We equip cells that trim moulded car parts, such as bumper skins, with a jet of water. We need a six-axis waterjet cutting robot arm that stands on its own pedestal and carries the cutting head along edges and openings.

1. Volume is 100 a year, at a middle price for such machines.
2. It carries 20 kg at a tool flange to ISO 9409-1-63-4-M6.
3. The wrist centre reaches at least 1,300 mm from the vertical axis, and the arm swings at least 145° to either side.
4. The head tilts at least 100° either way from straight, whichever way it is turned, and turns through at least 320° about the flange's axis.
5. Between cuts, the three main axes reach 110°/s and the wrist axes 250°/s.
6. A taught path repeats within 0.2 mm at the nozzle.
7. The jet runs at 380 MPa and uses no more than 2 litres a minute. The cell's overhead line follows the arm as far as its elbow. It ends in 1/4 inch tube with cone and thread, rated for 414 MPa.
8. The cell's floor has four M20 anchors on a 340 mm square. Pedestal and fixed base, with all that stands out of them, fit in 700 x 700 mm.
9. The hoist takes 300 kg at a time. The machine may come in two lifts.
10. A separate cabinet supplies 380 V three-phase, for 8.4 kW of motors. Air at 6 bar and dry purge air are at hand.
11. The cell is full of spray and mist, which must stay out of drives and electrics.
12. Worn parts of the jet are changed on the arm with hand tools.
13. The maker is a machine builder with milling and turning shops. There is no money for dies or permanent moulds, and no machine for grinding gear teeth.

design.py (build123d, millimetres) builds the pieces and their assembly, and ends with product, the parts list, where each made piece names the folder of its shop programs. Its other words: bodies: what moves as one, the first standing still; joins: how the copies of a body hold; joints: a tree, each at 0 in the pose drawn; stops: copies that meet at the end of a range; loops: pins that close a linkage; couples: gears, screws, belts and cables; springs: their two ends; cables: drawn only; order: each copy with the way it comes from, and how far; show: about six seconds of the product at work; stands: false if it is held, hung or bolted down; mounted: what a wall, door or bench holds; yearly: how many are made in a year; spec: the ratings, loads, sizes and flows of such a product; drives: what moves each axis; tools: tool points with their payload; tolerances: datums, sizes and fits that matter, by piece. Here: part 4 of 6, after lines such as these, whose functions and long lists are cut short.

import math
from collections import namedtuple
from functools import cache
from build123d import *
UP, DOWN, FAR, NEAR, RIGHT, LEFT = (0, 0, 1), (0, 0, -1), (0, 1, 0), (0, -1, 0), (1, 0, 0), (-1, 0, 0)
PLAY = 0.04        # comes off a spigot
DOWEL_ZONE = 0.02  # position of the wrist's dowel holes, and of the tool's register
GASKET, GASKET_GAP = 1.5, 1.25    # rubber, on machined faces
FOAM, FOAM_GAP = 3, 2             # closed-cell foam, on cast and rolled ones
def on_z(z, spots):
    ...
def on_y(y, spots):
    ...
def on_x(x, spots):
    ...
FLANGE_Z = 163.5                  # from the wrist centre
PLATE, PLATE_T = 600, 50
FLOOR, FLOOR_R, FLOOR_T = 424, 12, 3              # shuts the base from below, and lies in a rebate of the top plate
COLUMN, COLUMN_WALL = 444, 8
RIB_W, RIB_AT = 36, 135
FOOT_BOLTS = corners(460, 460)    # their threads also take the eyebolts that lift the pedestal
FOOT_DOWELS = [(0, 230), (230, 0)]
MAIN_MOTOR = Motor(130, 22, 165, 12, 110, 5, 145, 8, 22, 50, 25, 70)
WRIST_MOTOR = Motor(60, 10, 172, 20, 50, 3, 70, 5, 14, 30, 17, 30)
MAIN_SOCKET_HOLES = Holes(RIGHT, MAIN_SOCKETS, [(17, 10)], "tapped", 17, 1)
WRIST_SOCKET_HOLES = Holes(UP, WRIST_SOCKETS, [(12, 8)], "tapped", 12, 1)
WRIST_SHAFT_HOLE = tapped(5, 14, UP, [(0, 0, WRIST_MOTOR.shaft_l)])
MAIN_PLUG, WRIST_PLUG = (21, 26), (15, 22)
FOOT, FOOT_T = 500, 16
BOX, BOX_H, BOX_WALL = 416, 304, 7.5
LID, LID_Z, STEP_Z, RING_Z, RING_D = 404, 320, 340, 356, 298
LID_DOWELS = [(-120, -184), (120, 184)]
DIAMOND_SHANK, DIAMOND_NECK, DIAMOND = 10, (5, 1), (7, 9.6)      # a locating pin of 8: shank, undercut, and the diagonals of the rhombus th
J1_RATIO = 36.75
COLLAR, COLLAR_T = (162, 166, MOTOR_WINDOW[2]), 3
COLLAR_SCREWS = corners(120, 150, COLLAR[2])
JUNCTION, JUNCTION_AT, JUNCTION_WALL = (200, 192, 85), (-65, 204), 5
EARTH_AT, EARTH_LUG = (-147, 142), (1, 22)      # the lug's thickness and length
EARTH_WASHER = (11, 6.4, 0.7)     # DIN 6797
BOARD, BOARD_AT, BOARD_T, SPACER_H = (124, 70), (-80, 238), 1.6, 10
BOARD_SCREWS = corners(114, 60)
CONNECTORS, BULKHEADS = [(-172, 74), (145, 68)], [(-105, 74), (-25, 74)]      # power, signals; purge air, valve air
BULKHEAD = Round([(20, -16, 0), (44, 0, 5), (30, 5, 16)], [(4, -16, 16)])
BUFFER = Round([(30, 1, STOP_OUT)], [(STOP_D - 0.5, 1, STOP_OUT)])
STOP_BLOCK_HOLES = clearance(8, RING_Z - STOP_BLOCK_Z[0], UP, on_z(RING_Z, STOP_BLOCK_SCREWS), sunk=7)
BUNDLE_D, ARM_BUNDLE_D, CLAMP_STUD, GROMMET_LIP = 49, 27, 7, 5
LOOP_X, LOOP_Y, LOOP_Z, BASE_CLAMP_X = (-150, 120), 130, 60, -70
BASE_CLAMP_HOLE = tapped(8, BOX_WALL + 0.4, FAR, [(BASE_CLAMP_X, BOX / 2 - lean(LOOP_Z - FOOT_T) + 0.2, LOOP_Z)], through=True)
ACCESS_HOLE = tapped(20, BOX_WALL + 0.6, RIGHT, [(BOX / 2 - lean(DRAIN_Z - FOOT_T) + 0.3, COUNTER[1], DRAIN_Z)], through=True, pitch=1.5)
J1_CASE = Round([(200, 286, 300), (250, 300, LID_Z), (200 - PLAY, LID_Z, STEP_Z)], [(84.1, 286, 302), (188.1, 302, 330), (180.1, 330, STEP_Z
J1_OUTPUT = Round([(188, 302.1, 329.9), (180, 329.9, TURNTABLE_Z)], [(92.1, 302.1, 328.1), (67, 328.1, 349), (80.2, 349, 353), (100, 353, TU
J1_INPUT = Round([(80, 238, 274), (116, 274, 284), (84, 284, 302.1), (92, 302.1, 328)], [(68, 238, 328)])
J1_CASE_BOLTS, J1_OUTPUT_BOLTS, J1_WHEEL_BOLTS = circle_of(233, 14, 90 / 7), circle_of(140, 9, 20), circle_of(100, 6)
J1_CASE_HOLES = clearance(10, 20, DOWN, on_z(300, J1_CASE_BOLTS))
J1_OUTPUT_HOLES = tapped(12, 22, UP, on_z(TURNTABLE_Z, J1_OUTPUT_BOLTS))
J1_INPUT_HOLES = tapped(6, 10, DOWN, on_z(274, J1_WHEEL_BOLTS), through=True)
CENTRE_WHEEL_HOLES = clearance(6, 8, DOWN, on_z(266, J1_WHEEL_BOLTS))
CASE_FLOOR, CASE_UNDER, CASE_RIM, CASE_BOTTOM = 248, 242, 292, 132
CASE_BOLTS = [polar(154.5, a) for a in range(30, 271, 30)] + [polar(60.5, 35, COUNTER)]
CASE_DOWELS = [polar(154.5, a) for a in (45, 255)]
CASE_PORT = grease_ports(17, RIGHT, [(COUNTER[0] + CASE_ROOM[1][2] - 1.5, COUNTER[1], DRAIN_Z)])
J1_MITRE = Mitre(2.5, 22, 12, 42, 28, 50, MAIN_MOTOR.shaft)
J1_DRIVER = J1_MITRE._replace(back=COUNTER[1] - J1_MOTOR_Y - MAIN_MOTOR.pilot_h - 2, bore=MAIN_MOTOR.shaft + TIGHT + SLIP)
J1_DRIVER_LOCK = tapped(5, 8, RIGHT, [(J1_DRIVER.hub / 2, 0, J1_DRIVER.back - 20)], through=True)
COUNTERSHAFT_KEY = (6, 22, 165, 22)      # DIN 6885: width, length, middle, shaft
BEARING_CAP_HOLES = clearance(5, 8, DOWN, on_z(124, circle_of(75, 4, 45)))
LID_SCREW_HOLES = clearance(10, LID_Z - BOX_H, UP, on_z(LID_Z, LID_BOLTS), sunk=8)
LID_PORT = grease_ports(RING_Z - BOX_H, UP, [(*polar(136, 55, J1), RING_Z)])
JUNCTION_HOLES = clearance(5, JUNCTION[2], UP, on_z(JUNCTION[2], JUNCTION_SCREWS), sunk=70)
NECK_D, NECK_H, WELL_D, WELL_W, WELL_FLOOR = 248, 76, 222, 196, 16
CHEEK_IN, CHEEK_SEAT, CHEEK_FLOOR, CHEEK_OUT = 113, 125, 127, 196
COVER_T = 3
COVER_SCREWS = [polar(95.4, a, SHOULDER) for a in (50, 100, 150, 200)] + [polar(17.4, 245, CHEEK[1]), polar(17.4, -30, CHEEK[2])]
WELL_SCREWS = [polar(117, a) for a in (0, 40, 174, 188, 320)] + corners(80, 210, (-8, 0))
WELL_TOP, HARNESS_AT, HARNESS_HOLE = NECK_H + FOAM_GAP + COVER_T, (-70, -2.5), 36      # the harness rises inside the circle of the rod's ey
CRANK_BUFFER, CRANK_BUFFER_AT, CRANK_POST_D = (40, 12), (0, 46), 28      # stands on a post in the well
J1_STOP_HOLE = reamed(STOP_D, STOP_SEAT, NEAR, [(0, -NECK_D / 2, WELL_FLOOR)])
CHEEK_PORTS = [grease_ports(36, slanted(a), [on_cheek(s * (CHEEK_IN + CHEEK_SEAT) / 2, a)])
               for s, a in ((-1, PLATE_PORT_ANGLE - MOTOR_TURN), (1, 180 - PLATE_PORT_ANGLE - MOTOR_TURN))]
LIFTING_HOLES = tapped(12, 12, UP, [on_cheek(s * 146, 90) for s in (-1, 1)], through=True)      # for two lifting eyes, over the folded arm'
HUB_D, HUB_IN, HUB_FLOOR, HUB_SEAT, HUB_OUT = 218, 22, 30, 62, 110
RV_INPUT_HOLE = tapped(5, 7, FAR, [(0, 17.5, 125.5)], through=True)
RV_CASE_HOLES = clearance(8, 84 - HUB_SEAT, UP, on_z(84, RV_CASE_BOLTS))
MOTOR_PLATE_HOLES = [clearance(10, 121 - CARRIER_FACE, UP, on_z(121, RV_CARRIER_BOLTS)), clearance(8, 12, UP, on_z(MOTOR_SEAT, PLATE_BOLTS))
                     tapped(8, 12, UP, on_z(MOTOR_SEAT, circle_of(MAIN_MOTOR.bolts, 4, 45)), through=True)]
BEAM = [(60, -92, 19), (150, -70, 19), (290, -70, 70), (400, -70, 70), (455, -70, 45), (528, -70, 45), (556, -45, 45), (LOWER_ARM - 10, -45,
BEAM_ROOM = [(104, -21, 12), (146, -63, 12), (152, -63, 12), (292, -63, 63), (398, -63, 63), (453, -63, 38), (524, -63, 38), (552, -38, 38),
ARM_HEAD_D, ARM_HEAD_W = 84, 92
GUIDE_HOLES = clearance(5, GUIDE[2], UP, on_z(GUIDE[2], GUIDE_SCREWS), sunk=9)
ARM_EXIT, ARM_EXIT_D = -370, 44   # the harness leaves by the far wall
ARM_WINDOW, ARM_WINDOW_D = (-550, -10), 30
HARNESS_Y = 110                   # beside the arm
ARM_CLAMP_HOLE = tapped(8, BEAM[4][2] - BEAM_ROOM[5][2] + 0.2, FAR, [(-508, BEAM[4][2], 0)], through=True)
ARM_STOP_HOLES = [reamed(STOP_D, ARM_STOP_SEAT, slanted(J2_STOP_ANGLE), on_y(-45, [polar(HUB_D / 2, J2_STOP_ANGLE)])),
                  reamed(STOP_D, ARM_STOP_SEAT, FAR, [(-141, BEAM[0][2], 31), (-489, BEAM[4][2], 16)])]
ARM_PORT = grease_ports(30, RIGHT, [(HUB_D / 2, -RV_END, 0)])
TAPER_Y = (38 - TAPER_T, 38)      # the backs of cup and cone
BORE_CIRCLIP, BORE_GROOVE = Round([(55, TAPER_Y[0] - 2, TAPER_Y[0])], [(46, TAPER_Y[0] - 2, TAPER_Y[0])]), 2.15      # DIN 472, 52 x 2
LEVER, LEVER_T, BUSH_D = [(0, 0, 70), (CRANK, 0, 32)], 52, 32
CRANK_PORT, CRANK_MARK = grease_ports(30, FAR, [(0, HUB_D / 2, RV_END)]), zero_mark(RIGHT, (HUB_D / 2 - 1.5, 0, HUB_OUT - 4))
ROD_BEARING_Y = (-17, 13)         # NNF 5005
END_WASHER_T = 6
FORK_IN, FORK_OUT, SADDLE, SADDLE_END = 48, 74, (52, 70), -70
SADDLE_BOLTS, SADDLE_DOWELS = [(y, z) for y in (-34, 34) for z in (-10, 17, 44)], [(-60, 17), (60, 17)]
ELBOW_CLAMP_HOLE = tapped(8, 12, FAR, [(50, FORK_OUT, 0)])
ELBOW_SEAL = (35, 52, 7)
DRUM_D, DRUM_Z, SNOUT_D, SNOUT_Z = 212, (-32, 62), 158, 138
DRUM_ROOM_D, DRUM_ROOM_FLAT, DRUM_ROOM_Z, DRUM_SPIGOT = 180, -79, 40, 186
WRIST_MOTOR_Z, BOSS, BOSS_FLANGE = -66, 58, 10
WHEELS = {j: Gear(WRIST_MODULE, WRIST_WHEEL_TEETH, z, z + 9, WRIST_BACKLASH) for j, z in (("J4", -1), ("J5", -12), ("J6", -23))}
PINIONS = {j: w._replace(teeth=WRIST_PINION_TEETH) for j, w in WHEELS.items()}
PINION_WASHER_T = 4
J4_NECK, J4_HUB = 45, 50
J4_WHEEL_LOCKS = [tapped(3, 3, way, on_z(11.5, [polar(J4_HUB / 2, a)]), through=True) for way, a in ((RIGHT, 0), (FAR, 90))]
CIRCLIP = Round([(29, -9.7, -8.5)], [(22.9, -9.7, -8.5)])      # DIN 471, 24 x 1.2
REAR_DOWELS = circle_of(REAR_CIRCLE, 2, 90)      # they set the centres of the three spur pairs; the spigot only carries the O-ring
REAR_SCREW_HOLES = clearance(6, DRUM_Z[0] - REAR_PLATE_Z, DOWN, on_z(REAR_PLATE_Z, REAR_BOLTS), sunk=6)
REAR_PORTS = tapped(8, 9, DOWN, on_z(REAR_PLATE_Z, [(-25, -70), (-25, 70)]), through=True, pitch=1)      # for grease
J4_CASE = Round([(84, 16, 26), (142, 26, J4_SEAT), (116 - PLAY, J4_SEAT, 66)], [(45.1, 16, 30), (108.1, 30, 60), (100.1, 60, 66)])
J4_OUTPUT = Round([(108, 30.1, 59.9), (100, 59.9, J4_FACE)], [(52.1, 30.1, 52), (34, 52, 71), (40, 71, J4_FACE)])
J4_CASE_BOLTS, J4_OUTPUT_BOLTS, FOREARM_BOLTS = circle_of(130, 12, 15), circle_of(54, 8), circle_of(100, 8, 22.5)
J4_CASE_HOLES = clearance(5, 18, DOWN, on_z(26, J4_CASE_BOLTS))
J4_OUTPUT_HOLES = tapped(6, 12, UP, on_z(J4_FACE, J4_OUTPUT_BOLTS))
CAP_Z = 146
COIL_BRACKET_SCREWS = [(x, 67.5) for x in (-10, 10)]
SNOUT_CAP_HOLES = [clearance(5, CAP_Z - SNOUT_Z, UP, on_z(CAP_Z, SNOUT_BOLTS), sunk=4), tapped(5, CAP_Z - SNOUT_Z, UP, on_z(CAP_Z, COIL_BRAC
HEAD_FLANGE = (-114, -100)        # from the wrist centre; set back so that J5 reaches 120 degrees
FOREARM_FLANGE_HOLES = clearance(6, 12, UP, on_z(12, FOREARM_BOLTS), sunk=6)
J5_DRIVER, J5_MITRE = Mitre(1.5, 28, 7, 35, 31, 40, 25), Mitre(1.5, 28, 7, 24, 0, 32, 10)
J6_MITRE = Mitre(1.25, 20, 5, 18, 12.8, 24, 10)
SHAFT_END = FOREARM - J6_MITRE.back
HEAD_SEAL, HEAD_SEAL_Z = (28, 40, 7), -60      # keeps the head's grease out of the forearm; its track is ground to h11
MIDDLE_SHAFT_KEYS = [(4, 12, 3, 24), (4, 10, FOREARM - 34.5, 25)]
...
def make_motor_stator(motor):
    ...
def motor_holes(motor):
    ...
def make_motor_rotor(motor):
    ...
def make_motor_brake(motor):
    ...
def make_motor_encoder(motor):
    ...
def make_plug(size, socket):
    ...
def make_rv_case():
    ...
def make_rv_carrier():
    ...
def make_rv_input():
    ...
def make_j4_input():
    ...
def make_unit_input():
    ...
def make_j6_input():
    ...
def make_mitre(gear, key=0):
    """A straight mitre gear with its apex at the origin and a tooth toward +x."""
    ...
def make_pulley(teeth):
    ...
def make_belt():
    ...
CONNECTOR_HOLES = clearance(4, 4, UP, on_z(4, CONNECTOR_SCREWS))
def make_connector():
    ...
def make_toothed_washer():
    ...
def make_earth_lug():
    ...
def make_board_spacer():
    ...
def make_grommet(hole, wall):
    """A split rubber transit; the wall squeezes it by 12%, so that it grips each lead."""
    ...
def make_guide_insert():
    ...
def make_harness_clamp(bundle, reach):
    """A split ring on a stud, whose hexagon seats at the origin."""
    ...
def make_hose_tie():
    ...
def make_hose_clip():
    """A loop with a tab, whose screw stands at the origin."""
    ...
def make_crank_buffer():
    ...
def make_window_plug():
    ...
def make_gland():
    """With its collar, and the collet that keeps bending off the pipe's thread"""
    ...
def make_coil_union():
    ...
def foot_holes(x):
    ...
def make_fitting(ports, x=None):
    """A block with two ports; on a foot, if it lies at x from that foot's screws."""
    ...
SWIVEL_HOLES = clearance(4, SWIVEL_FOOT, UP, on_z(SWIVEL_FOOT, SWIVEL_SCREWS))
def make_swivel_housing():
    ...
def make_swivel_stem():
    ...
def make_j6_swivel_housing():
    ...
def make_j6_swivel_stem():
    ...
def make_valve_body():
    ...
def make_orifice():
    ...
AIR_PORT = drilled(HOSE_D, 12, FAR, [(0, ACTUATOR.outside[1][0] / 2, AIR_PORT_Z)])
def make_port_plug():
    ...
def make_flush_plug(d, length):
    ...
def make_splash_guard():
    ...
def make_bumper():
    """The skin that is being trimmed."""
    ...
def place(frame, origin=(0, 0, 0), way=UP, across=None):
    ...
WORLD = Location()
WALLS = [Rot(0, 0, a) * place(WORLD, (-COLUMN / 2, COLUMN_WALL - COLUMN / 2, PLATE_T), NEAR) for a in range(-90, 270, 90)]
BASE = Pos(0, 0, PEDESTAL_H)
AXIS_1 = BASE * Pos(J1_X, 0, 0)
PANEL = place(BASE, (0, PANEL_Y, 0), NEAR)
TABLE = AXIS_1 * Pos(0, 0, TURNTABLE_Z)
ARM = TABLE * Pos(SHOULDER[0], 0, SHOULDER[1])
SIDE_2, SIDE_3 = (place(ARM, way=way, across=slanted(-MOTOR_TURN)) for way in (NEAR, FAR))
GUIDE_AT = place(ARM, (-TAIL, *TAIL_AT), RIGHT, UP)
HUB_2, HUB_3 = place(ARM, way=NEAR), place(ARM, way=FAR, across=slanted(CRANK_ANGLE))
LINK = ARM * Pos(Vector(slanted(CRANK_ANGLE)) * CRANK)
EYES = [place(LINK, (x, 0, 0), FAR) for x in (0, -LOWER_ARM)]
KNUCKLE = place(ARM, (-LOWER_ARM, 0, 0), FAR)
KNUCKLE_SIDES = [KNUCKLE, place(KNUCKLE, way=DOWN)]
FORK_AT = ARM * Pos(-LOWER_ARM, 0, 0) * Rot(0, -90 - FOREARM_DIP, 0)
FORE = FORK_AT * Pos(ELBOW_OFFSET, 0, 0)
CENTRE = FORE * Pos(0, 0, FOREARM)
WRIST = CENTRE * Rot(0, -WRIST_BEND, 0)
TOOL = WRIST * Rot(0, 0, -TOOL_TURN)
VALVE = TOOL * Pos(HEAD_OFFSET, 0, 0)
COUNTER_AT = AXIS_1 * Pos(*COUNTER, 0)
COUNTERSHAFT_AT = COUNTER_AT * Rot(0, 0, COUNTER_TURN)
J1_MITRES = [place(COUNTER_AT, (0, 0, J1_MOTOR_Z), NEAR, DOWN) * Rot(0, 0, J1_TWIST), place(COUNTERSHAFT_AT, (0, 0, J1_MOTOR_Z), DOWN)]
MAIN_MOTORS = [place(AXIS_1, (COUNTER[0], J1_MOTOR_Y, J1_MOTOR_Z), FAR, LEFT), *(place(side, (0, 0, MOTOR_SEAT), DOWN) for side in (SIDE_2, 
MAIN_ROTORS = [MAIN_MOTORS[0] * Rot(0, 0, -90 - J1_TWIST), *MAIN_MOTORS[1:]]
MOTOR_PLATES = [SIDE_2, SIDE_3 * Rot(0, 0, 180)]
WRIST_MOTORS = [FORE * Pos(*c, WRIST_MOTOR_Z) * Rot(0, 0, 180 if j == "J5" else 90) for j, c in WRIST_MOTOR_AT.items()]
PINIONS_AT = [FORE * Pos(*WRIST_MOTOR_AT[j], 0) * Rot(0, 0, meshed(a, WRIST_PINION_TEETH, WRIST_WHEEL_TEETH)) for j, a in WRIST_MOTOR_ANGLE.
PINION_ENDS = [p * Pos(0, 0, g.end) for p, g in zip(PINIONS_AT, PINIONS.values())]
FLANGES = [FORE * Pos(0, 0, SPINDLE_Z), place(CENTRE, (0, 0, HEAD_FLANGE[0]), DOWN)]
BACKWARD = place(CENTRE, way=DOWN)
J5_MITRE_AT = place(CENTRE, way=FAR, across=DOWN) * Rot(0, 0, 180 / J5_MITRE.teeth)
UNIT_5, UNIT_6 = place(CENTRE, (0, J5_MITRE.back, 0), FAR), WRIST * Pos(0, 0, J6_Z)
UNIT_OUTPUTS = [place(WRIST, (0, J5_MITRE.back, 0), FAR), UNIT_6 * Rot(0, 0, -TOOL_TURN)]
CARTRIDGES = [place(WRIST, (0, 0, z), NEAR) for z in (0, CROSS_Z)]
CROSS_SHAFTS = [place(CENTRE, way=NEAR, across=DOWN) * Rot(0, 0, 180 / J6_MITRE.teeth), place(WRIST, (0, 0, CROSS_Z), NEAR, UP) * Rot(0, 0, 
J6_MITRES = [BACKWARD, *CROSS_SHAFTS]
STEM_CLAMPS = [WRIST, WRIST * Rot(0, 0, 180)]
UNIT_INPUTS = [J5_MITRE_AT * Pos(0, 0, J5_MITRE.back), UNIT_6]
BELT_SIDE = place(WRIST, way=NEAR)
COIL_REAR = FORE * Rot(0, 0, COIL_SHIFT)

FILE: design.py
COUPLINGS = [COIL_REAR * Pos(0, COIL_R, COIL_START) * Rot(0, 180, 0), FORE * Pos(0, COIL_R, COIL_END)]
UNION = FORE * COIL_UNION
COILS = [UNION * Rot(0, 180, 0) * COIL_UNION.inverse(), FORE]
INLET, FEED_ELBOW = (end * Pos(x, 0, 0) for end, x in zip(COUPLINGS, (COUPLING_X, FEED_X)))
SWIVEL_AT, STEM_AT = place(WRIST, (0, WRIST_FAR, 0), FAR, UP), place(CENTRE, (0, WRIST_FAR, 0), FAR, tuple(FEED_WAY))
STRAP_AT = place(CENTRE, (0, COUPLING_SEAT + COUPLING_FOOT_T, -STRAP_REACH), FAR, UP)
WRIST_ELBOW = place(WRIST, (0, WRIST_FAR + SWIVEL_OUT_Z, PIPE_Z), LEFT, DOWN)
BASE_CLAMP = place(BASE, Vector(BASE_CLAMP_HOLE.at[0]) + Vector(NEAR) * BASE_CLAMP_HOLE.steps[0][1], NEAR, UP)
HOSE_CLIP = place(WRIST, CLIP_HOLE.at[0], FAR)
IDLER = BELT_SIDE * Pos(*IDLER_AT, 0)
EARTH_ON = PANEL * Pos(*EARTH_AT, 0)
JUNCTION_ON = PANEL * Pos(*JUNCTION_AT, 0)
BOARD_ON = PANEL * Pos(*BOARD_AT, SPACER_H)
CONNECTORS_ON = [PANEL * Pos(*c, 0) for c in CONNECTORS]


def mouths(frame, holes, lift=0.0):
    """The seat of a screw's head in each of the holes."""
    sunk = holes.steps[0][1] if holes.kind == "through" and len(holes.steps) > 1 else 0
    return [place(frame, Vector(p) + Vector(holes.way) * (lift - sunk), holes.way) for p in holes.at]


def over(frame, z, spots, way=UP):
    return [place(frame, p, way) for p in on_z(z, spots)]


def pipe_plane(frame, way):
    """For a pipe that is drawn with x along this way, and y along the frame's."""
    return place(frame, way=Vector(way).cross(Vector(FAR)), across=tuple(way))


def set_screw(frame, hole, shaft, length):
    """Its place when its tip bears on the shaft."""
    return [place(frame, Vector(0, 0, hole.at[0][2]) + Vector(hole.way) * (shaft / 2 + length), hole.way)]


GLANDS = [(body, mouths(frame, port)[0]) for body, frame, *ports in (      # along the flow
    ("elbow", INLET, UNION_PORTS[0]), ("forearm", UNION, *UNION_PORTS), ("forearm", FEED_ELBOW, *ELBOW_PORTS), ("forearm", STEM_AT, SWIVEL_IN),
    ("wrist", SWIVEL_AT, SWIVEL_OUT), ("wrist", WRIST_ELBOW, *ELBOW_PORTS), ("wrist", WRIST, J6_SWIVEL_IN), ("tool", TOOL, J6_SWIVEL_OUT), ("tool", VALVE, WATER_PORT)) for port in ports]

GREASE_PLUGS = [(body, seat) for body, frame, *groups in (
    ("base", AXIS_1, CASE_PORT), ("base", BASE, LID_PORT), ("turntable", TABLE, *CHEEK_PORTS), ("lower arm", ARM, ARM_PORT), ("crank", HUB_3, CRANK_PORT),
    ("elbow", FORE, REAR_PORTS), ("forearm", CENTRE, *BARREL_PORTS), ("wrist", WRIST, WRIST_PORTS)) for holes in groups for seat in mouths(frame, holes, -0.5)]
STOPS = [*mouths(TABLE, J1_STOP_HOLE), *(seat for holes in ARM_STOP_HOLES for seat in mouths(ARM, holes))]

# All screws are set with thread locker, which also seals those that pass through a wall. They are zinc-flaked, class 12.9 on the
# cycloidal reducers and 8.8 elsewhere; on the cutting head they are stainless. Machined faces that close a room of grease are laid in flange sealant.
CAP, BUTTON, FLAT, SET = "ISO4762", "ISO7380", "ISO10642", "ISO4026"
SCREWS = {      # standard, thread, length, body, seats
    "Foot screw": (CAP, 16, 40, "base", over(BASE, FOOT_T, FOOT_BOLTS)),
    "Lid screw": (CAP, 10, 25, "base", mouths(BASE, LID_SCREW_HOLES)),
    "Stop block screw": (CAP, 8, 25, "base", mouths(BASE, STOP_BLOCK_HOLES)),
    "J1 case screw": (CAP, 10, 35, "base", mouths(AXIS_1, J1_CASE_HOLES)),
    "Centre wheel screw": (CAP, 6, 16, "centre gear", mouths(AXIS_1, CENTRE_WHEEL_HOLES)),
    "Gear case screw": (CAP, 6, 20, "base", over(AXIS_1, CASE_RIM, CASE_BOLTS, DOWN)),
    "Bearing cap screw": (CAP, 5, 16, "base", mouths(COUNTER_AT, BEARING_CAP_HOLES)),
    "J1 mitre screw": (SET, 5, 6, "J1 rotor", set_screw(J1_MITRES[0], J1_DRIVER_LOCK, 2 * key_top(6, MAIN_MOTOR.shaft), 6)),
    "J1 motor screw": (CAP, 8, 25, "base", mouths(MAIN_MOTORS[0], motor_holes(MAIN_MOTOR))),
    "Collar screw": (BUTTON, 4, 12, "base", over(PANEL, GASKET_GAP + COLLAR_T, COLLAR_SCREWS)),
    "Connector screw": (CAP, 4, 12, "base", [p for c in CONNECTORS_ON for p in mouths(c, CONNECTOR_HOLES)]),
    "Earth screw": (CAP, 6, 10, "base", over(EARTH_ON, EARTH_LUG[0] + EARTH_WASHER[2], [(0, 0)])),
    "Board screw": (CAP, 3, 6, "base", over(BOARD_ON, BOARD_T, BOARD_SCREWS)),
    "Junction screw": (CAP, 5, 25, "base", mouths(JUNCTION_ON * Pos(0, 0, GASKET_GAP), JUNCTION_HOLES)),
    "Turntable screw": (CAP, 12, 35, "turntable", over(TABLE, WELL_FLOOR, J1_OUTPUT_BOLTS)),
    "Well screw": (BUTTON, 4, 12, "turntable", over(TABLE, WELL_TOP, WELL_SCREWS)),
    **{f"J{n} {name}": screws for n, side, hub, link in ((2, SIDE_2, HUB_2, "lower arm"), (3, SIDE_3, HUB_3, "crank")) for name, screws in {
        "case screw": (CAP, 8, 35, link, mouths(hub, RV_CASE_HOLES)),
        "carrier screw": (CAP, 10, 30, "turntable", mouths(side, MOTOR_PLATE_HOLES[0])),
        "plate screw": (CAP, 8, 22, "turntable", mouths(side, MOTOR_PLATE_HOLES[1])),
        "input screw": (SET, 5, 6, f"J{n} rotor", set_screw(side, RV_INPUT_HOLE, MAIN_MOTOR.shaft, 6)),
        "motor screw": (CAP, 8, 22, "turntable", mouths(MAIN_MOTORS[n - 1], motor_holes(MAIN_MOTOR))),
        "cover screw": (BUTTON, 4, 12, "turntable", [place(TABLE, p, NEAR if n == 2 else FAR) for p in on_y((2 * n - 5) * (CHEEK_OUT + GASKET_GAP + COVER_T), COVER_SCREWS)])}.items()},
    "Guide screw": (CAP, 5, 25, "lower arm", mouths(GUIDE_AT, GUIDE_HOLES)),
    "Crank pin screw": (CAP, 10, 25, "crank", over(EYES[0], HUB_IN + LEVER_T + END_WASHER_T, [(0, 0)])),
    "Lever pin screw": (CAP, 10, 25, "elbow", over(EYES[1], HUB_IN + LEVER_T + END_WASHER_T, [(0, 0)])),
    "Elbow pin screw": (CAP, 10, 25, "elbow", over(KNUCKLE, FORK_OUT + END_WASHER_T, [(0, 0)])),
    "Saddle screw": (CAP, 8, 30, "elbow", [place(FORK_AT, p, LEFT) for p in on_x(SADDLE[0], SADDLE_BOLTS)]),
    "J4 wheel screw": (SET, 3, 3, "J4 input", [seat for hole in J4_WHEEL_LOCKS for seat in set_screw(FORE, hole, J4_NECK, 3)]),
    "J4 case screw": (CAP, 5, 30, "elbow", mouths(FORE, J4_CASE_HOLES)),
    "Snout screw": (CAP, 5, 14, "elbow", mouths(COIL_REAR, SNOUT_CAP_HOLES[0])),
    "Rear plate screw": (CAP, 6, 14, "elbow", mouths(FORE, REAR_SCREW_HOLES)),
    "Wrist motor screw": (CAP, 5, 30, "elbow", [p for m in WRIST_MOTORS for p in mouths(m, motor_holes(WRIST_MOTOR))]),
    **{f"{j} pinion screw": (CAP, 5, length, f"{j} rotor", over(end, PINION_WASHER_T, [(0, 0)])) for j, length, end in zip(PINIONS, (55, 45, 35), PINION_ENDS)},
    "Coil bracket screw": (CAP, 5, 14, "elbow", over(COIL_REAR, COIL_BRACKET_Z[1], COIL_BRACKET_SCREWS)),
    "Rear coupling screw": (CAP, 5, 16, "elbow", mouths(INLET, foot_holes(COUPLING_X))),
    "Front coupling screw": (CAP, 5, 50, "forearm", mouths(FEED_ELBOW, foot_holes(FEED_X), STRAP_T)),
    "Spindle screw": (CAP, 6, 25, "forearm", over(FORE, 88, J4_OUTPUT_BOLTS)),
    "Rear flange screw": (CAP, 6, 14, "forearm", mouths(FLANGES[0], FOREARM_FLANGE_HOLES)),
    "Front flange screw": (CAP, 6, 16, "forearm", mouths(FLANGES[1], FOREARM_FLANGE_HOLES)),
    "Inner shaft screw": (CAP, 4, 10, "inner shaft", over(FORE, WHEELS["J6"].start - SHAFT_WASHER_T, [(0, 0)], DOWN)),
    "J5 case screw": (CAP, 4, 25, "forearm", mouths(UNIT_5, UNIT_CASE_HOLES)),
    "J5 output screw": (CAP, 5, 14, "wrist", mouths(WRIST, DRIVE_CHEEK_HOLES[0])),
    "Cheek screw": (CAP, 6, 25, "wrist", mouths(WRIST, DRIVE_CHEEK_HOLES[1])),
    "Cartridge screw": (FLAT, 4, 12, "wrist", [p for c in CARTRIDGES for p in mouths(c, CARTRIDGE_HOLES)]),
    "Slide screw": (CAP, 4, 12, "wrist", over(BELT_SIDE, IDLER_Z[0], IDLER_SLOTS)),
    "Idler screw": (BUTTON, 5, 16, "wrist", over(IDLER, IDLER_Z[1], [(0, 0)])),
    "Belt cover screw": (BUTTON, 4, 12, "wrist", over(BELT_SIDE, WRIST_NEAR + GASKET_GAP + COVER_T, BELT_COVER_SCREWS)),
    "J6 mitre screw": (SET, 3, 3, "J6 input", set_screw(WRIST * Pos(0, 0, CROSS_Z), J6_MITRE_LOCK, 2 * key_top(J6_INPUT_KEY[0], J6_SHAFT), 3)),
    "J6 case screw": (CAP, 4, 25, "wrist", mouths(UNIT_6, UNIT_CASE_HOLES)),
    "Stem clamp screw": (CAP, 4, 16, "wrist", [p for half in STEM_CLAMPS for p in mouths(half, STEM_CLAMP_HOLES[0])]),
    "Tool flange screw": (CAP, 5, 14, "tool", mouths(TOOL, TOOL_FLANGE_HOLES[0])),
    "Head bracket screw": (CAP, 6, 20, "tool", mouths(TOOL, HEAD_BRACKET_HOLES[0])),
    "Clamp screw": (CAP, 6, 35, "tool", mouths(TOOL, HEAD_BRACKET_HOLES[3])),
    "J5 swivel screw": (CAP, 4, 12, "wrist", mouths(SWIVEL_AT, SWIVEL_HOLES)),
    "Hose clip screw": (BUTTON, 4, 10, "wrist", over(HOSE_CLIP, CLIP_T, [(0, 0)])),
    "J6 swivel screw": (SET, 5, 6, "tool", set_screw(TOOL, SWIVEL_LOCK, SWIVEL_D - PLAY, 6)),
    "Nozzle screw": (SET, 4, 5, "tool", set_screw(VALVE, NOZZLE_LOCK, FOCUSING_TUBE.outside[0][0], 5))}

# At lid and saddle the holes are blind in both pieces and far apart, so the second pin is a diamond pin.
# The holes of foot, gear case and rear plate are reamed through both pieces while these are centred on each other
DOWELS = {      # diameter, length, body, the copy that it is pressed into, seats
    "Foot dowel": (12, 28, "base", "Pedestal top-1", over(BASE, -15, FOOT_DOWELS)),
    "Lid dowel": (8, 18, "base", "Base-1", over(BASE, BOX_H - 11, LID_DOWELS[:1])),
    "Lid diamond pin": (8, 18, "base", "Base-1", [place(BASE, (*LID_DOWELS[1], BOX_H - DIAMOND_SHANK), UP, (*LID_DOWELS[1], 0))]),
    "Gear case dowel": (6, 18, "base", "Gear case-1", over(AXIS_1, BOX_H - 11, CASE_DOWELS)),
    "Saddle dowel": (8, 20, "elbow", "Elbow housing-1", [place(FORK_AT, p, RIGHT) for p in on_x(SADDLE[1] - 10, SADDLE_DOWELS[:1])]),
    "Saddle diamond pin": (8, 18, "elbow", "Elbow housing-1", [place(FORK_AT, (SADDLE[1] + DIAMOND_SHANK, *SADDLE_DOWELS[1]), LEFT)]),
    "Rear plate dowel": (6, 18, "elbow", "Elbow housing-1", over(FORE, DRUM_Z[0] - 9, REAR_DOWELS)),
    "Cheek dowel": (6, 16, "wrist", "Wrist body-1", [place(WRIST, p, FAR) for p in on_y(WRIST_IN - 8, CHEEK_DOWELS)]),
    "Tool dowel": (6, 14, "tool", "Tool flange-1", over(TOOL, FLANGE_Z - 7, TOOL_DOWEL))}

BEARING_SEATS = {      # each copy: its place, its shaft, its housing
    "6816": [(AXIS_1 * Pos(0, 0, CASE_FLOOR - 10), "J1 reducer centre gear-1", "Gear case-1")],
    "6205": [(COUNTER_AT * Pos(0, 0, CASE_FLOOR - 15), "Countershaft-1", "Gear case-1")],
    "30205": [(side * Pos(0, 0, TAPER_Y[0]), "Elbow pin-1", "Lower arm-1") for side in KNUCKLE_SIDES],
    "6204": [(COUNTER_AT * Pos(0, 0, 136), "Countershaft-1", "Bearing cap-1")],
    "5005": [(eye * Pos(0, 0, ROD_BEARING_Y[0]), f"Rod pin-{n}", "Link rod-1") for n, eye in enumerate(EYES, 1)],
    "6817": [(FORE * Pos(0, 0, 118), "Spindle-1", "Snout cap-1")],
    "6805": [(FORE * Pos(0, 0, 81), "Middle shaft-1", "Spindle-1")],
    "6005": [(CENTRE * Pos(0, 0, -52), "Middle shaft-1", "Wrist head-1")],
    "6800": [(FORE * Pos(0, 0, z), "Inner shaft-1", "Middle shaft-1") for z in (SHAFT_END - 5, -12)],
    "6907": [(CARTRIDGES[0] * Pos(0, 0, BARREL_BEARING_Y), "Cartridge-1", "Wrist head-1")],
    "6900": [(c * Pos(0, 0, z), f"Cross shaft-{n}", f"Cartridge-{n}") for n, c in enumerate(CARTRIDGES, 1) for z in (51, J6_MITRE.back)]}


def screws(name):
    return [seat * make_screw(*SCREWS[name][:3]) for seat in SCREWS[name][4]]


def dowels(name, make=make_dowel):
    return [seat * make(*DOWELS[name][:2]) for seat in DOWELS[name][4]]


def rings(size, ring):
    return [seat[0] * make_bearing_ring(size, ring) for seat in BEARING_SEATS[size]]


def copies(places, piece):
    return [p * piece for p in places]


def cross_pin(frame, z, length):
    return place(frame, (0, -length / 2, z), FAR)


if __name__ == "__main__":
    assembly = Compound(children=[
        WORLD * make_pedestal_foot(),  # Pedestal foot-1
        *copies(WALLS[:2], make_pedestal_wall()),  # Pedestal wall
        *copies(WALLS[2:], make_pedestal_rear_wall()),  # Pedestal rear wall
        *copies([Rot(0, 0, a) * place(WORLD, (COLUMN_WALL - COLUMN / 2, RIB_AT, PLATE_T), NEAR) for a in range(0, 360, 90)], make_pedestal_rib()),  # Pedestal rib
        BASE * Pos(0, 0, -PLATE_T) * make_pedestal_top(),  # Pedestal top-1
        BASE * Pos(0, 0, -FLOOR_T - FOAM_GAP) * make_base_floor(),  # Base floor-1
        BASE * Pos(0, 0, -FOAM_GAP) * make_floor_gasket(),  # Floor gasket-1
        BASE * make_base(),  # Base-1
        BASE * make_base_lid(),  # Base lid-1
        BASE * make_stop_block(),  # Stop block-1
        STOPS[0] * make_stop_pin(),  # Stop pin-1
        *copies(STOPS[1:], make_arm_stop_pin()),  # Arm stop pin
        *copies(STOPS, turned_piece(BUFFER)),  # Stop buffer
        AXIS_1 * turned_piece(J1_CASE, J1_CASE_HOLES),  # J1 reducer case-1
        AXIS_1 * turned_piece(J1_OUTPUT, J1_OUTPUT_HOLES),  # J1 reducer output-1
        AXIS_1 * turned_piece(J1_INPUT, J1_INPUT_HOLES),  # J1 reducer centre gear-1
        AXIS_1 * make_centre_wheel(),  # Centre wheel-1
        AXIS_1 * Pos(0, 0, STEP_Z) * make_lip_seal(180, 200, 15),  # J1 seal-1
        AXIS_1 * make_gear_case(),  # Gear case-1
        place(AXIS_1, (0, 0, CASE_FLOOR - 12), DOWN) * make_lip_seal(65, 85, 8),  # Cable tube seal-1
        *copies([seat for body, seat in GREASE_PLUGS], make_flush_plug(8, 8)),  # Grease plug
        mouths(BASE, ACCESS_HOLE)[0] * make_flush_plug(20, 10),  # Access plug-1
        COUNTERSHAFT_AT * make_countershaft(),  # Countershaft-1
        COUNTERSHAFT_AT * make_key(COUNTERSHAFT_KEY),  # Countershaft key-1
        J1_MITRES[0] * make_mitre(J1_DRIVER, 6),  # J1 driving mitre gear-1
        J1_MITRES[1] * make_mitre(J1_MITRE, 6),  # J1 driven mitre gear-1
        COUNTER_AT * make_bearing_cap(),  # Bearing cap-1
        COUNTER_AT * Pos(0, 0, 139.4) * make_o_ring(59),  # Bearing cap O-ring-1
        *copies(MAIN_MOTORS, make_motor_stator(MAIN_MOTOR)),  # Main motor stator
        *copies(MAIN_ROTORS, make_motor_rotor(MAIN_MOTOR)),  # Main motor rotor
        *copies(MAIN_MOTORS, make_motor_brake(MAIN_MOTOR)),  # Main motor brake
        *copies(MAIN_MOTORS, make_motor_encoder(MAIN_MOTOR)),  # Main motor encoder
        *copies([p for m in MAIN_MOTORS for p in mouths(m, MAIN_SOCKET_HOLES)], make_plug(MAIN_PLUG, MAIN_SOCKET_HOLES.steps[0])),  # Main plug
        PANEL * make_collar_gasket(),  # Collar gasket-1
        PANEL * Pos(0, 0, GASKET_GAP) * make_motor_collar(),  # Motor collar-1
        CONNECTORS_ON[0] * make_connector(),  # Power connector-1
        CONNECTORS_ON[1] * make_connector(),  # Signal connector-1
        PANEL * Pos(*BULKHEADS[0], 0) * turned_piece(BULKHEAD),  # Purge bulkhead-1
        PANEL * Pos(*BULKHEADS[1], 0) * turned_piece(BULKHEAD),  # Air bulkhead-1
        EARTH_ON * make_earth_lug(),  # Earth lug-1
        EARTH_ON * Pos(0, 0, EARTH_LUG[0]) * make_toothed_washer(),  # Toothed washer-1
        *copies(over(BOARD_ON, -SPACER_H, BOARD_SCREWS), make_board_spacer()),  # Board spacer
        BOARD_ON * make_battery_board(),  # Battery board-1
        JUNCTION_ON * make_junction_gasket(),  # Junction gasket-1
        JUNCTION_ON * Pos(0, 0, GASKET_GAP) * make_junction_box(),  # Junction box-1
        AXIS_1 * make_cable_tube(),  # Cable tube-1
        AXIS_1 * make_cable_bush(),  # Cable bush-1
        TABLE * make_turntable(),  # Turntable-1
        *copies(mouths(TABLE, LIFTING_HOLES, -0.5), make_flush_plug(12, 10)),  # Lifting plug
        TABLE * Pos(0, 0, NECK_H) * make_well_gasket(),  # Well gasket-1
        TABLE * Pos(0, 0, NECK_H + FOAM_GAP) * make_well_cover(),  # Well cover-1
        TABLE * Pos(*HARNESS_AT, WELL_TOP) * make_grommet(HARNESS_HOLE, COVER_T),  # Well grommet-1
        TABLE * Pos(*CRANK_BUFFER_AT, WELL_TOP) * make_crank_buffer(),  # Crank buffer-1
        *copies([place(TABLE, (0, y, 0), NEAR) for y in (-CHEEK_OUT, CHEEK_OUT + GASKET)], make_shoulder_gasket()),  # Shoulder gasket
        *copies([place(TABLE, (0, y, 0), NEAR) for y in (-CHEEK_OUT - GASKET_GAP, CHEEK_OUT + GASKET_GAP + COVER_T)], make_shoulder_cover()),  # Shoulder cover
        *copies(MOTOR_PLATES, make_motor_plate()),  # Motor plate
        *copies([side * Pos(0, 0, 114) for side in (SIDE_2, SIDE_3)], make_lip_seal(35, 52, 7)),  # Input seal
        HUB_2 * make_rv_case(),  # J2 reducer case-1
        SIDE_2 * make_rv_carrier(),  # J2 reducer carrier-1
        SIDE_2 * make_rv_input(),  # J2 reducer input gear-1
        HUB_3 * make_rv_case(),  # J3 reducer case-1
        SIDE_3 * make_rv_carrier(),  # J3 reducer carrier-1
        SIDE_3 * make_rv_input(),  # J3 reducer input gear-1
        ARM * make_lower_arm(),  # Lower arm-1
        GUIDE_AT * make_harness_guide(),  # Harness guide-1
        place(GUIDE_AT, way=DOWN) * make_guide_insert(),  # Guide insert-1
        place(ARM, (ARM_EXIT, BEAM[3][2], 0), FAR, UP) * make_grommet(ARM_EXIT_D, BEAM[3][2] - BEAM_ROOM[4][2]),  # Arm grommet-1
        ARM * Pos(*ARM_WINDOW, beam_depth(-ARM_WINDOW[0]) / 2) * make_window_plug(),  # Window plug-1

        BASE_CLAMP * make_harness_clamp(BUNDLE_D, BASE_CLAMP.position.Y - LOOP_Y),  # Base clamp-1
        place(ARM, ARM_CLAMP_HOLE.at[0], FAR, UP) * make_harness_clamp(ARM_BUNDLE_D, HARNESS_Y - BEAM[4][2]),  # Arm clamp-1
        place(FORK_AT, ELBOW_CLAMP_HOLE.at[0], FAR, UP) * make_harness_clamp(ARM_BUNDLE_D, HARNESS_Y - FORK_OUT),  # Elbow clamp-1
        HUB_3 * make_crank(),  # Crank-1
        LINK * make_link_rod(),  # Link rod-1
        *copies(EYES, make_rod_pin()),  # Rod pin
        *copies(EYES, make_rod_spacer()),  # Rod spacer
        *copies(EYES, make_eye_cap()),  # Eye cap
        *copies([*(eye * Pos(0, 0, HUB_IN + LEVER_T) for eye in EYES), KNUCKLE * Pos(0, 0, FORK_OUT)], make_end_washer()),  # End washer
        KNUCKLE * make_elbow_pin(),  # Elbow pin-1
        KNUCKLE * make_elbow_sleeve(),  # Elbow sleeve-1
        *copies(KNUCKLE_SIDES, make_circlip(BORE_CIRCLIP, 8)),  # Bore circlip
        *copies([side * Pos(0, 0, ARM_HEAD_W / 2 - ELBOW_SEAL[2]) for side in KNUCKLE_SIDES], make_lip_seal(*ELBOW_SEAL)),  # Elbow seal
        KNUCKLE * make_elbow_spacer(),  # Elbow spacer-1
        FORK_AT * make_elbow_bracket(),  # Elbow bracket-1
        FORE * make_elbow_housing(),  # Elbow housing-1
        FORE * make_rear_plate(),  # Rear plate-1
        FORE * Pos(0, 0, -28.4) * make_o_ring(DRUM_SPIGOT - 3),  # Rear plate O-ring-1
        *copies(WRIST_MOTORS, make_motor_stator(WRIST_MOTOR)),  # Wrist motor stator
        *copies([p * Pos(0, 0, WRIST_MOTOR_Z) for p in PINIONS_AT], make_motor_rotor(WRIST_MOTOR)),  # Wrist motor rotor
        *copies(WRIST_MOTORS, make_motor_brake(WRIST_MOTOR)),  # Wrist motor brake
        *copies(WRIST_MOTORS, make_motor_encoder(WRIST_MOTOR)),  # Wrist motor encoder
        *copies([p for m in WRIST_MOTORS for p in mouths(m, WRIST_SOCKET_HOLES)], make_plug(WRIST_PLUG, WRIST_SOCKET_HOLES.steps[0])),  # Wrist plug
        PINIONS_AT[0] * make_j4_pinion(),  # J4 pinion-1
        PINIONS_AT[1] * make_j5_pinion(),  # J5 pinion-1
        PINIONS_AT[2] * make_j6_pinion(),  # J6 pinion-1
        *copies(PINION_ENDS, make_pinion_washer()),  # Pinion washer
        FORE * make_j4_wheel(),  # J4 wheel-1
        FORE * make_j5_wheel(),  # J5 wheel-1
        FORE * make_circlip(CIRCLIP, 3),  # Circlip-1
        FORE * make_j6_wheel(),  # J6 wheel-1
        FORE * turned_piece(J4_CASE, J4_CASE_HOLES),  # J4 reducer case-1
        FORE * turned_piece(J4_OUTPUT, J4_OUTPUT_HOLES),  # J4 reducer output-1
        FORE * make_j4_input(),  # J4 wave generator-1
        COIL_REAR * make_snout_cap(),  # Snout cap-1
        FORE * Pos(0, 0, 131.4) * make_o_ring(121),  # Snout O-ring-1
        FORE * Pos(0, 0, CAP_Z - 12) * make_lip_seal(90, 110, 12),  # J4 seal-1
        FORE * make_spindle(),  # Spindle-1
        FORE * make_forearm_tube(),  # Forearm tube-1
        *copies(FLANGES, make_forearm_flange()),  # Forearm flange
        FORE * make_middle_shaft(),  # Middle shaft-1
        FORE * make_key(MIDDLE_SHAFT_KEYS[0]),  # J5 wheel key-1
        FORE * make_key(MIDDLE_SHAFT_KEYS[1]),  # J5 mitre key-1
        FORE * make_inner_shaft(),  # Inner shaft-1
        FORE * make_key(INNER_SHAFT_KEY),  # J6 wheel key-1
        FORE * Pos(0, 0, INNER_SHAFT.outside[0][2]) * make_wave_spring(),  # Wave spring-1
        FORE * make_shaft_spacer(),  # Shaft spacer-1
        place(FORE, (0, 0, WHEELS["J6"].start), DOWN) * make_shaft_washer(),  # Shaft washer-1
        *copies(COILS, make_coil()),  # Coil
        INLET * make_fitting(UNION_PORTS, COUPLING_X),  # Coupling-1
        UNION * make_coil_union(),  # Coil union-1
        FEED_ELBOW * make_fitting(ELBOW_PORTS, FEED_X),  # Feed elbow-1
        pipe_plane(CENTRE, FEED_WAY) * make_feed_pipe(),  # Feed pipe-1
        STRAP_AT * make_swivel_strap(),  # Swivel strap-1
        *copies([seat for body, seat in GLANDS], make_gland()),  # Gland
        COIL_REAR * make_coil_bracket(),  # Coil bracket-1
        place(CENTRE, (0, HEAD_FLAT, sum(HEAD_FLANGE) / 2), FAR) * make_coil_post(),  # Coil post-1
        CENTRE * make_wrist_head(),  # Wrist head-1
        CENTRE * make_head_sleeve(),  # Head sleeve-1
        place(CENTRE, (0, 0, HEAD_SEAL_Z + HEAD_SEAL[2]), DOWN) * make_lip_seal(*HEAD_SEAL),  # Middle shaft seal-1
        BACKWARD * make_mitre(J5_DRIVER, 4),  # J5 driving mitre gear-1
        J5_MITRE_AT * make_mitre(J5_MITRE),  # J5 driven mitre gear-1
        *copies(J6_MITRES[:2], make_mitre(J6_MITRE)),  # J6 mitre gear
        J6_MITRES[2] * make_mitre(J6_LOWER_MITRE),  # J6 lower mitre gear-1
        WRIST * Pos(0, 0, CROSS_Z) * make_mitre(J6_HOLLOW_MITRE, J6_INPUT_KEY[0]),  # J6 input mitre gear-1
        *copies([cross_pin(m, J6_MITRE.back - PIN_BACK, 18) for m in J6_MITRES], make_dowel(3, 18)),  # Mitre pin
        *copies([cross_pin(J5_MITRE_AT, J5_MITRE.back - PIN_BACK, 24), *(cross_pin(s, sum(PULLEY_Z) / 2, 24) for s in CROSS_SHAFTS)], make_dowel(3, 24)),  # Hub pin
        UNIT_5 * turned_piece(UNIT_CASE, UNIT_CASE_HOLES),  # Wrist reducer case-1
        UNIT_OUTPUTS[0] * turned_piece(UNIT_OUTPUT, UNIT_OUTPUT_HOLES),  # Wrist reducer output-1
        UNIT_INPUTS[0] * make_unit_input(),  # Wrist wave generator-1
        UNIT_6 * turned_piece(J6_CASE, UNIT_CASE_HOLES),  # J6 reducer case-1
        UNIT_OUTPUTS[1] * turned_piece(J6_OUTPUT, UNIT_OUTPUT_HOLES),  # J6 reducer output-1
        UNIT_INPUTS[1] * make_j6_input(),  # J6 wave generator-1
        WRIST * make_wrist_body(),  # Wrist body-1
        WRIST * make_drive_cheek(),  # Drive cheek-1
        place(WRIST, (0, WRIST_IN + 7, 0), NEAR) * make_lip_seal(90, 100, 7),  # J5 seal-1
        place(CENTRE, (0, BELT_SIDE_SEAL[2] - BARREL_W / 2, 0), NEAR) * make_lip_seal(*BELT_SIDE_SEAL, dust_lip=True),  # J5 belt side seal-1
        *copies(CARTRIDGES, make_cartridge()),  # Cartridge
        *copies(CARTRIDGES, make_cartridge_sleeve()),  # Cartridge sleeve
        *copies([c * Pos(0, 0, CROSS_SEAL_Z - CROSS_SEAL[2]) for c in CARTRIDGES], make_lip_seal(*CROSS_SEAL)),  # Cross shaft seal
        *copies(CROSS_SHAFTS, make_cross_shaft()),  # Cross shaft
        CROSS_SHAFTS[0] * make_pulley(PULLEY_TEETH[0]),  # Upper pulley-1
        CROSS_SHAFTS[1] * make_pulley(PULLEY_TEETH[1]),  # Lower pulley-1
        BELT_SIDE * Pos(0, 0, PULLEY_Z[0] + 1) * make_belt(),  # Belt-1
        BELT_SIDE * make_idler_slide(),  # Idler slide-1
        IDLER * turned_piece(IDLER_HUB),  # Idler hub-1
        IDLER * turned_piece(IDLER_ROLLER),  # Idler roller-1
        BELT_SIDE * Pos(0, 0, WRIST_NEAR) * make_belt_gasket(),  # Belt gasket-1
        BELT_SIDE * Pos(0, 0, WRIST_NEAR + GASKET_GAP) * make_belt_cover(),  # Belt cover-1
        WRIST * Pos(0, 0, WRIST_END - 7) * make_lip_seal(70, 92, 7),  # J6 seal-1
        *copies([FORE * Pos(0, 0, z) * Rot(0, 0, HOSE_ANGLE) for z in TIES_Z], make_hose_tie()),  # Hose tie
        HOSE_CLIP * make_hose_clip(),  # Hose clip-1
        TOOL * make_tool_flange(),  # Tool flange-1
        TOOL * make_head_bracket(),  # Head bracket-1
        SWIVEL_AT * make_swivel_housing(),  # Swivel housing-1
        STEM_AT * make_swivel_stem(),  # Swivel stem-1
        SWIVEL_AT * Pos(0, 0, SWIVEL_OUT_Z) * make_nipple(),  # Nipple-1
        WRIST_ELBOW * make_fitting(ELBOW_PORTS),  # Wrist elbow-1
        pipe_plane(WRIST, UP) * make_wrist_pipe(),  # Wrist pipe-1
        WRIST * make_torque_tube(),  # Torque tube-1
        *copies([place(TOOL, (0, 0, PIPE_SEALS_Z - way[2] * PIPE_SEAL[2]), way) for way in (UP, DOWN)], make_lip_seal(*PIPE_SEAL)),  # Pipe seal
        *copies(STEM_CLAMPS, make_stem_clamp()),  # Stem clamp
        TOOL * make_j6_swivel_housing(),  # J6 swivel housing-1
        WRIST * make_j6_swivel_stem(),  # J6 swivel stem-1
        pipe_plane(TOOL * Pos(0, 0, J6_SWIVEL_OUT.at[0][2]), HEAD_WAY) * make_head_pipe(),  # Head pipe-1
        VALVE * make_valve_body(),  # Valve body-1
        VALVE * turned_piece(ACTUATOR, AIR_PORT),  # Valve actuator-1
        VALVE * turned_piece(VALVE_NEEDLE),  # Valve needle-1
        VALVE * turned_piece(SILENCER),  # Silencer-1
        VALVE * make_nozzle_tube(),  # Nozzle tube-1
        VALVE * make_orifice(),  # Orifice-1
        VALVE * make_nozzle_nut(),  # Nozzle nut-1
        mouths(VALVE, NOZZLE_PORT)[0] * make_port_plug(),  # Port plug-1
        VALVE * turned_piece(FOCUSING_TUBE),  # Focusing tube-1
        VALVE * make_splash_guard(),  # Splash guard-1
        WORLD * make_bumper(),  # Bumper-1
        *rings("6816", "inner"),  # Bearing 6816 inner ring
        *rings("6816", "outer"),  # Bearing 6816 outer ring
        *rings("6205", "inner"),  # Bearing 6205 inner ring
        *rings("6205", "outer"),  # Bearing 6205 outer ring
        *rings("6204", "inner"),  # Bearing 6204 inner ring
        *rings("6204", "outer"),  # Bearing 6204 outer ring
        *rings("5005", "inner"),  # Bearing 5005 inner ring
        *rings("5005", "outer"),  # Bearing 5005 outer ring
        *rings("30205", "inner"),  # Bearing 30205 inner ring
        *rings("30205", "outer"),  # Bearing 30205 outer ring
        *rings("6817", "inner"),  # Bearing 6817 inner ring
        *rings("6817", "outer"),  # Bearing 6817 outer ring
        *rings("6805", "inner"),  # Bearing 6805 inner ring
        *rings("6805", "outer"),  # Bearing 6805 outer ring
        *rings("6005", "inner"),  # Bearing 6005 inner ring
        *rings("6005", "outer"),  # Bearing 6005 outer ring
        *rings("6800", "inner"),  # Bearing 6800 inner ring
        *rings("6800", "outer"),  # Bearing 6800 outer ring
        *rings("6907", "inner"),  # Bearing 6907 inner ring
        *rings("6907", "outer"),  # Bearing 6907 outer ring
        *rings("6900", "inner"),  # Bearing 6900 inner ring
        *rings("6900", "outer"),  # Bearing 6900 outer ring
        *dowels("Foot dowel"),  # Foot dowel
        *dowels("Lid dowel"),  # Lid dowel
        *dowels("Lid diamond pin", make_diamond_pin),  # Lid diamond pin
        *dowels("Gear case dowel"),  # Gear case dowel
        *dowels("Saddle dowel"),  # Saddle dowel
        *dowels("Saddle diamond pin", make_diamond_pin),  # Saddle diamond pin
        *dowels("Rear plate dowel"),  # Rear plate dowel
        *dowels("Cheek dowel"),  # Cheek dowel
        *dowels("Tool dowel"),  # Tool dowel
        *screws("Foot screw"),  # Foot screw
        *screws("Lid screw"),  # Lid screw
        *screws("Stop block screw"),  # Stop block screw
        *screws("J1 case screw"),  # J1 case screw
        *screws("Centre wheel screw"),  # Centre wheel screw
        *screws("Gear case screw"),  # Gear case screw
        *screws("Bearing cap screw"),  # Bearing cap screw
        *screws("J1 mitre screw"),  # J1 mitre screw
        *screws("J1 motor screw"),  # J1 motor screw
        *screws("Collar screw"),  # Collar screw
        *screws("Connector screw"),  # Connector screw
        *screws("Earth screw"),  # Earth screw
        *screws("Board screw"),  # Board screw
        *screws("Junction screw"),  # Junction screw
        *screws("Turntable screw"),  # Turntable screw
        *screws("Well screw"),  # Well screw
        *screws("J2 case screw"),  # J2 case screw
        *screws("J2 carrier screw"),  # J2 carrier screw
        *screws("J2 plate screw"),  # J2 plate screw
        *screws("J2 input screw"),  # J2 input screw
        *screws("J2 motor screw"),  # J2 motor screw
        *screws("J2 cover screw"),  # J2 cover screw
        *screws("J3 case screw"),  # J3 case screw
        *screws("J3 carrier screw"),  # J3 carrier screw
        *screws("J3 plate screw"),  # J3 plate screw
        *screws("J3 input screw"),  # J3 input screw
        *screws("J3 motor screw"),  # J3 motor screw
        *screws("J3 cover screw"),  # J3 cover screw
        *screws("Guide screw"),  # Guide screw
        *screws("Crank pin screw"),  # Crank pin screw
        *screws("Lever pin screw"),  # Lever pin screw
        *screws("Elbow pin screw"),  # Elbow pin screw
        *screws("Saddle screw"),  # Saddle screw
        *screws("J4 wheel screw"),  # J4 wheel screw
        *screws("J4 case screw"),  # J4 case screw
        *screws("Snout screw"),  # Snout screw
        *screws("Rear plate screw"),  # Rear plate screw
        *screws("Wrist motor screw"),  # Wrist motor screw
        *screws("J4 pinion screw"),  # J4 pinion screw
        *screws("J5 pinion screw"),  # J5 pinion screw
        *screws("J6 pinion screw"),  # J6 pinion screw
        *screws("Coil bracket screw"),  # Coil bracket screw
        *screws("Rear coupling screw"),  # Rear coupling screw
        *screws("Front coupling screw"),  # Front coupling screw
        *screws("Spindle screw"),  # Spindle screw
        *screws("Rear flange screw"),  # Rear flange screw
        *screws("Front flange screw"),  # Front flange screw
        *screws("Inner shaft screw"),  # Inner shaft screw
        *screws("J5 case screw"),  # J5 case screw
        *screws("J5 output screw"),  # J5 output screw
        *screws("Cheek screw"),  # Cheek screw
        *screws("Cartridge screw"),  # Cartridge screw
        *screws("Slide screw"),  # Slide screw
        *screws("Idler screw"),  # Idler screw
        *screws("Belt cover screw"),  # Belt cover screw
        *screws("J6 mitre screw"),  # J6 mitre screw
        *screws("J6 case screw"),  # J6 case screw
        *screws("Stem clamp screw"),  # Stem clamp screw
        *screws("Tool flange screw"),  # Tool flange screw
        *screws("Head bracket screw"),  # Head bracket screw
        *screws("Clamp screw"),  # Clamp screw
        *screws("J5 swivel screw"),  # J5 swivel screw
        *screws("Hose clip screw"),  # Hose clip screw
        *screws("J6 swivel screw"),  # J6 swivel screw
        *screws("Nozzle screw"),  # Nozzle screw
    ])


# ================================================================ product
RED, WHITE = "#b3201f paint", "#e9e9e6 paint"
S235, S355, C45, ALLOY = "mild steel S235", "structural steel S355", "steel C45", "alloy steel 42CrMo4"      # the 42CrMo4 is bought quenched and tempered to 300 HB
A356, A6061, A5052, DUCTILE = "aluminium A356", "aluminium 6061-T6", "aluminium 5052-H32", "ductile iron"      # the A356 castings are aged to T6 before they are milled
MADE = {
    **dict.fromkeys(["Pedestal foot", "Pedestal wall", "Pedestal rear wall", "Pedestal rib", "Pedestal top", "Base floor"], (S235, WHITE)),
    "Base": ("cast iron", RED),
    **dict.fromkeys(["Turntable", "Lower arm"], (DUCTILE, RED)),
    **dict.fromkeys(["Base lid", "Junction box", "Crank", "Elbow bracket", "Elbow housing", "Wrist head"], (A356, RED)),
    "Gear case": (A356, "aluminium"),
    **dict.fromkeys(["Link rod", "Eye cap", "Rear plate", "Snout cap", "Wrist body", "Drive cheek"], (A6061, RED)),
    **dict.fromkeys(["Bearing cap", "Head sleeve", "Cartridge sleeve", "Coil post", "Head bracket"], (A6061, "aluminium")),
    **dict.fromkeys(["Motor collar", "Shoulder cover", "Well cover", "Belt cover"], (A5052, RED)),
    **dict.fromkeys(["Centre wheel", "Countershaft", "J4 pinion", "J5 pinion", "J6 pinion", "J4 wheel", "J5 wheel", "J6 wheel"], (ALLOY, "steel")),
    **dict.fromkeys(["Motor plate", "Cable tube", "Pinion washer", "Shaft washer", "Elbow sleeve", "Shaft spacer"], (C45, "blackened steel")),
    "Cartridge": ("stainless steel 420", "stainless steel"),
    **dict.fromkeys(["Rod spacer", "End washer", "Elbow spacer", "Stop pin", "Arm stop pin"], (C45, "zinc steel")),
    **dict.fromkeys(["Rod pin", "Middle shaft", "Inner shaft", "Cross shaft"], (ALLOY, "steel")),
    **dict.fromkeys(["Elbow pin", "Spindle"], (ALLOY, RED)),
    **dict.fromkeys(["Forearm tube", "Forearm flange", "Stop block"], (S355, RED)),
    **dict.fromkeys(["Coil bracket", "Idler slide"], (A6061, "aluminium")),
    **dict.fromkeys(["Tool flange", "Swivel strap"], ("stainless steel 304", "stainless steel")),
    **dict.fromkeys(["Coil", "Feed pipe", "Nipple", "Wrist pipe", "Head pipe", "Nozzle tube", "Nozzle nut"], ("stainless steel 316", "stainless steel")),
    **dict.fromkeys(["Junction gasket", "Belt gasket", "Collar gasket", "Shoulder gasket"], ("rubber NBR", "black rubber")),
    **dict.fromkeys(["Floor gasket", "Well gasket"], ("foam", "black rubber")),
    "Cable bush": ("acetal (POM)", "white plastic"),
    "Battery board": ("FR4", "green plastic"),
    "Harness guide": ("acetal (POM)", "black plastic"),
    "Torque tube": ("stainless steel 316", "stainless steel"),
    "Stem clamp": ("stainless steel 304", "stainless steel")}


def threads(*groups):
    return [{"male": False, "d": g.thread, "pitch": g.pitch, "from": list(p), "to": list(Vector(p) - Vector(g.way) * g.steps[0][1])} for g in groups for p in g.at]


def close_positions(*spots):
    return {"features": [{"at": list(at), "position": DOWEL_ZONE} for at in spots]}


def male(d, pitch, start, end):
    return [{"male": True, "d": d, "pitch": pitch, "from": [0, 0, start], "to": [0, 0, end]}]


def pipe_threads(*ends):
    """Each end: its tip, and a point further along the pipe."""
    return [{"male": True, "d": PIPE_D, "pitch": PIPE_PITCH, **{word: list(Vector(tip) + (Vector(inner) - Vector(tip)).normalized() * far) for word, far in (("from", PIPE_CONE), ("to", PIPE_THREAD))}}
            for tip, inner in ends]


def bought(name, grams, finish="steel", material="steel", threads=()):
    return {"bought": name, "grams": grams, "finish": finish, "material": material, **({"threads": list(threads)} if threads else {})}


def rubber(name, grams, finish="black rubber", material="rubber FKM"):
    return bought(name, grams, finish, material)


MAIN_SERVO = "AC servo motor, flange 130, 380 V 2.2 kW, 7.2 Nm at 3000 rpm, with shaft seal, 24 V brake, thermal protector and absolute encoder"
WRIST_SERVO = "AC servo motor, flange 60, 380 V 600 W, 1.9 Nm at 3000 rpm, 6000 rpm at most, with shaft seal, 24 V brake, thermal protector and absolute encoder"
RV_100C, RV_80N = f"hollow cycloidal reducer size 100C, {J1_RATIO}:1, 980 Nm", "cycloidal reducer size 80N, {}:1, 784 Nm"
UNIT_32, UNIT_20 = "hollow strain wave reducer size 32, 50:1, with crossed roller bearing", "strain wave reducer size 20, 100:1, 52 Nm, with input shaft and crossed roller bearing"
HOLLOW_20 = "hollow strain wave reducer size 20, 50:1, 33 Nm, with input shaft and crossed roller bearing"
JET_FITTING, STAINLESS = "cone and thread {} for 1/4 inch tube, 414 MPa", ("stainless steel", "stainless steel 316")
JET_SWIVEL, ANGLE_SWIVEL = JET_FITTING.format("swivel with two side ports and a foot"), JET_FITTING.format("right-angle swivel")
BELT_IDLER = "flanged belt idler 26 x 10, bore 5, on sealed ball bearings"
JET_VALVE = "waterjet needle valve 414 MPa, opened by air at 6 bar and shut by a spring"
PAINTED = ("Foot screw", "Lid screw", "Stop block screw", "Collar screw", "Junction screw", "Well screw", "J2 cover screw", "J3 cover screw", "Wrist motor screw",
           "Rear plate screw", "Snout screw", "Rear flange screw", "Front flange screw", "Belt cover screw")
OTHER_BEARINGS = {"6816": ("ball bearing 6816-2RS", 150), "6817": ("ball bearing 6817-2RS", 270), "6907": ("ball bearing 6907-2RS", 74),
                  "6005": ("ball bearing 6005-2RS", 80), "6805": ("ball bearing 6805-2RS", 22), "6900": ("ball bearing 6900-2RS", 10), "6800": ("ball bearing 6800-2RS", 5.5),
                  "5005": ("sealed double-row cylindrical roller bearing NNF 5005, C0 65 kN", 230), "30205": ("taper roller bearing 30205, C0 34 kN", 150)}
BOUGHT = {
    "Main motor stator": bought(MAIN_SERVO, 5600, RED, threads=threads(MAIN_SOCKET_HOLES)), "Main motor rotor": bought(MAIN_SERVO, 2000),
    "Main motor brake": bought(MAIN_SERVO, 1300, "blackened steel"), "Main motor encoder": bought(MAIN_SERVO, 120, "black plastic"),
    "Wrist motor stator": bought(WRIST_SERVO, 1300, RED, threads=threads(WRIST_SOCKET_HOLES)), "Wrist motor rotor": bought(WRIST_SERVO, 480, threads=threads(WRIST_SHAFT_HOLE)),
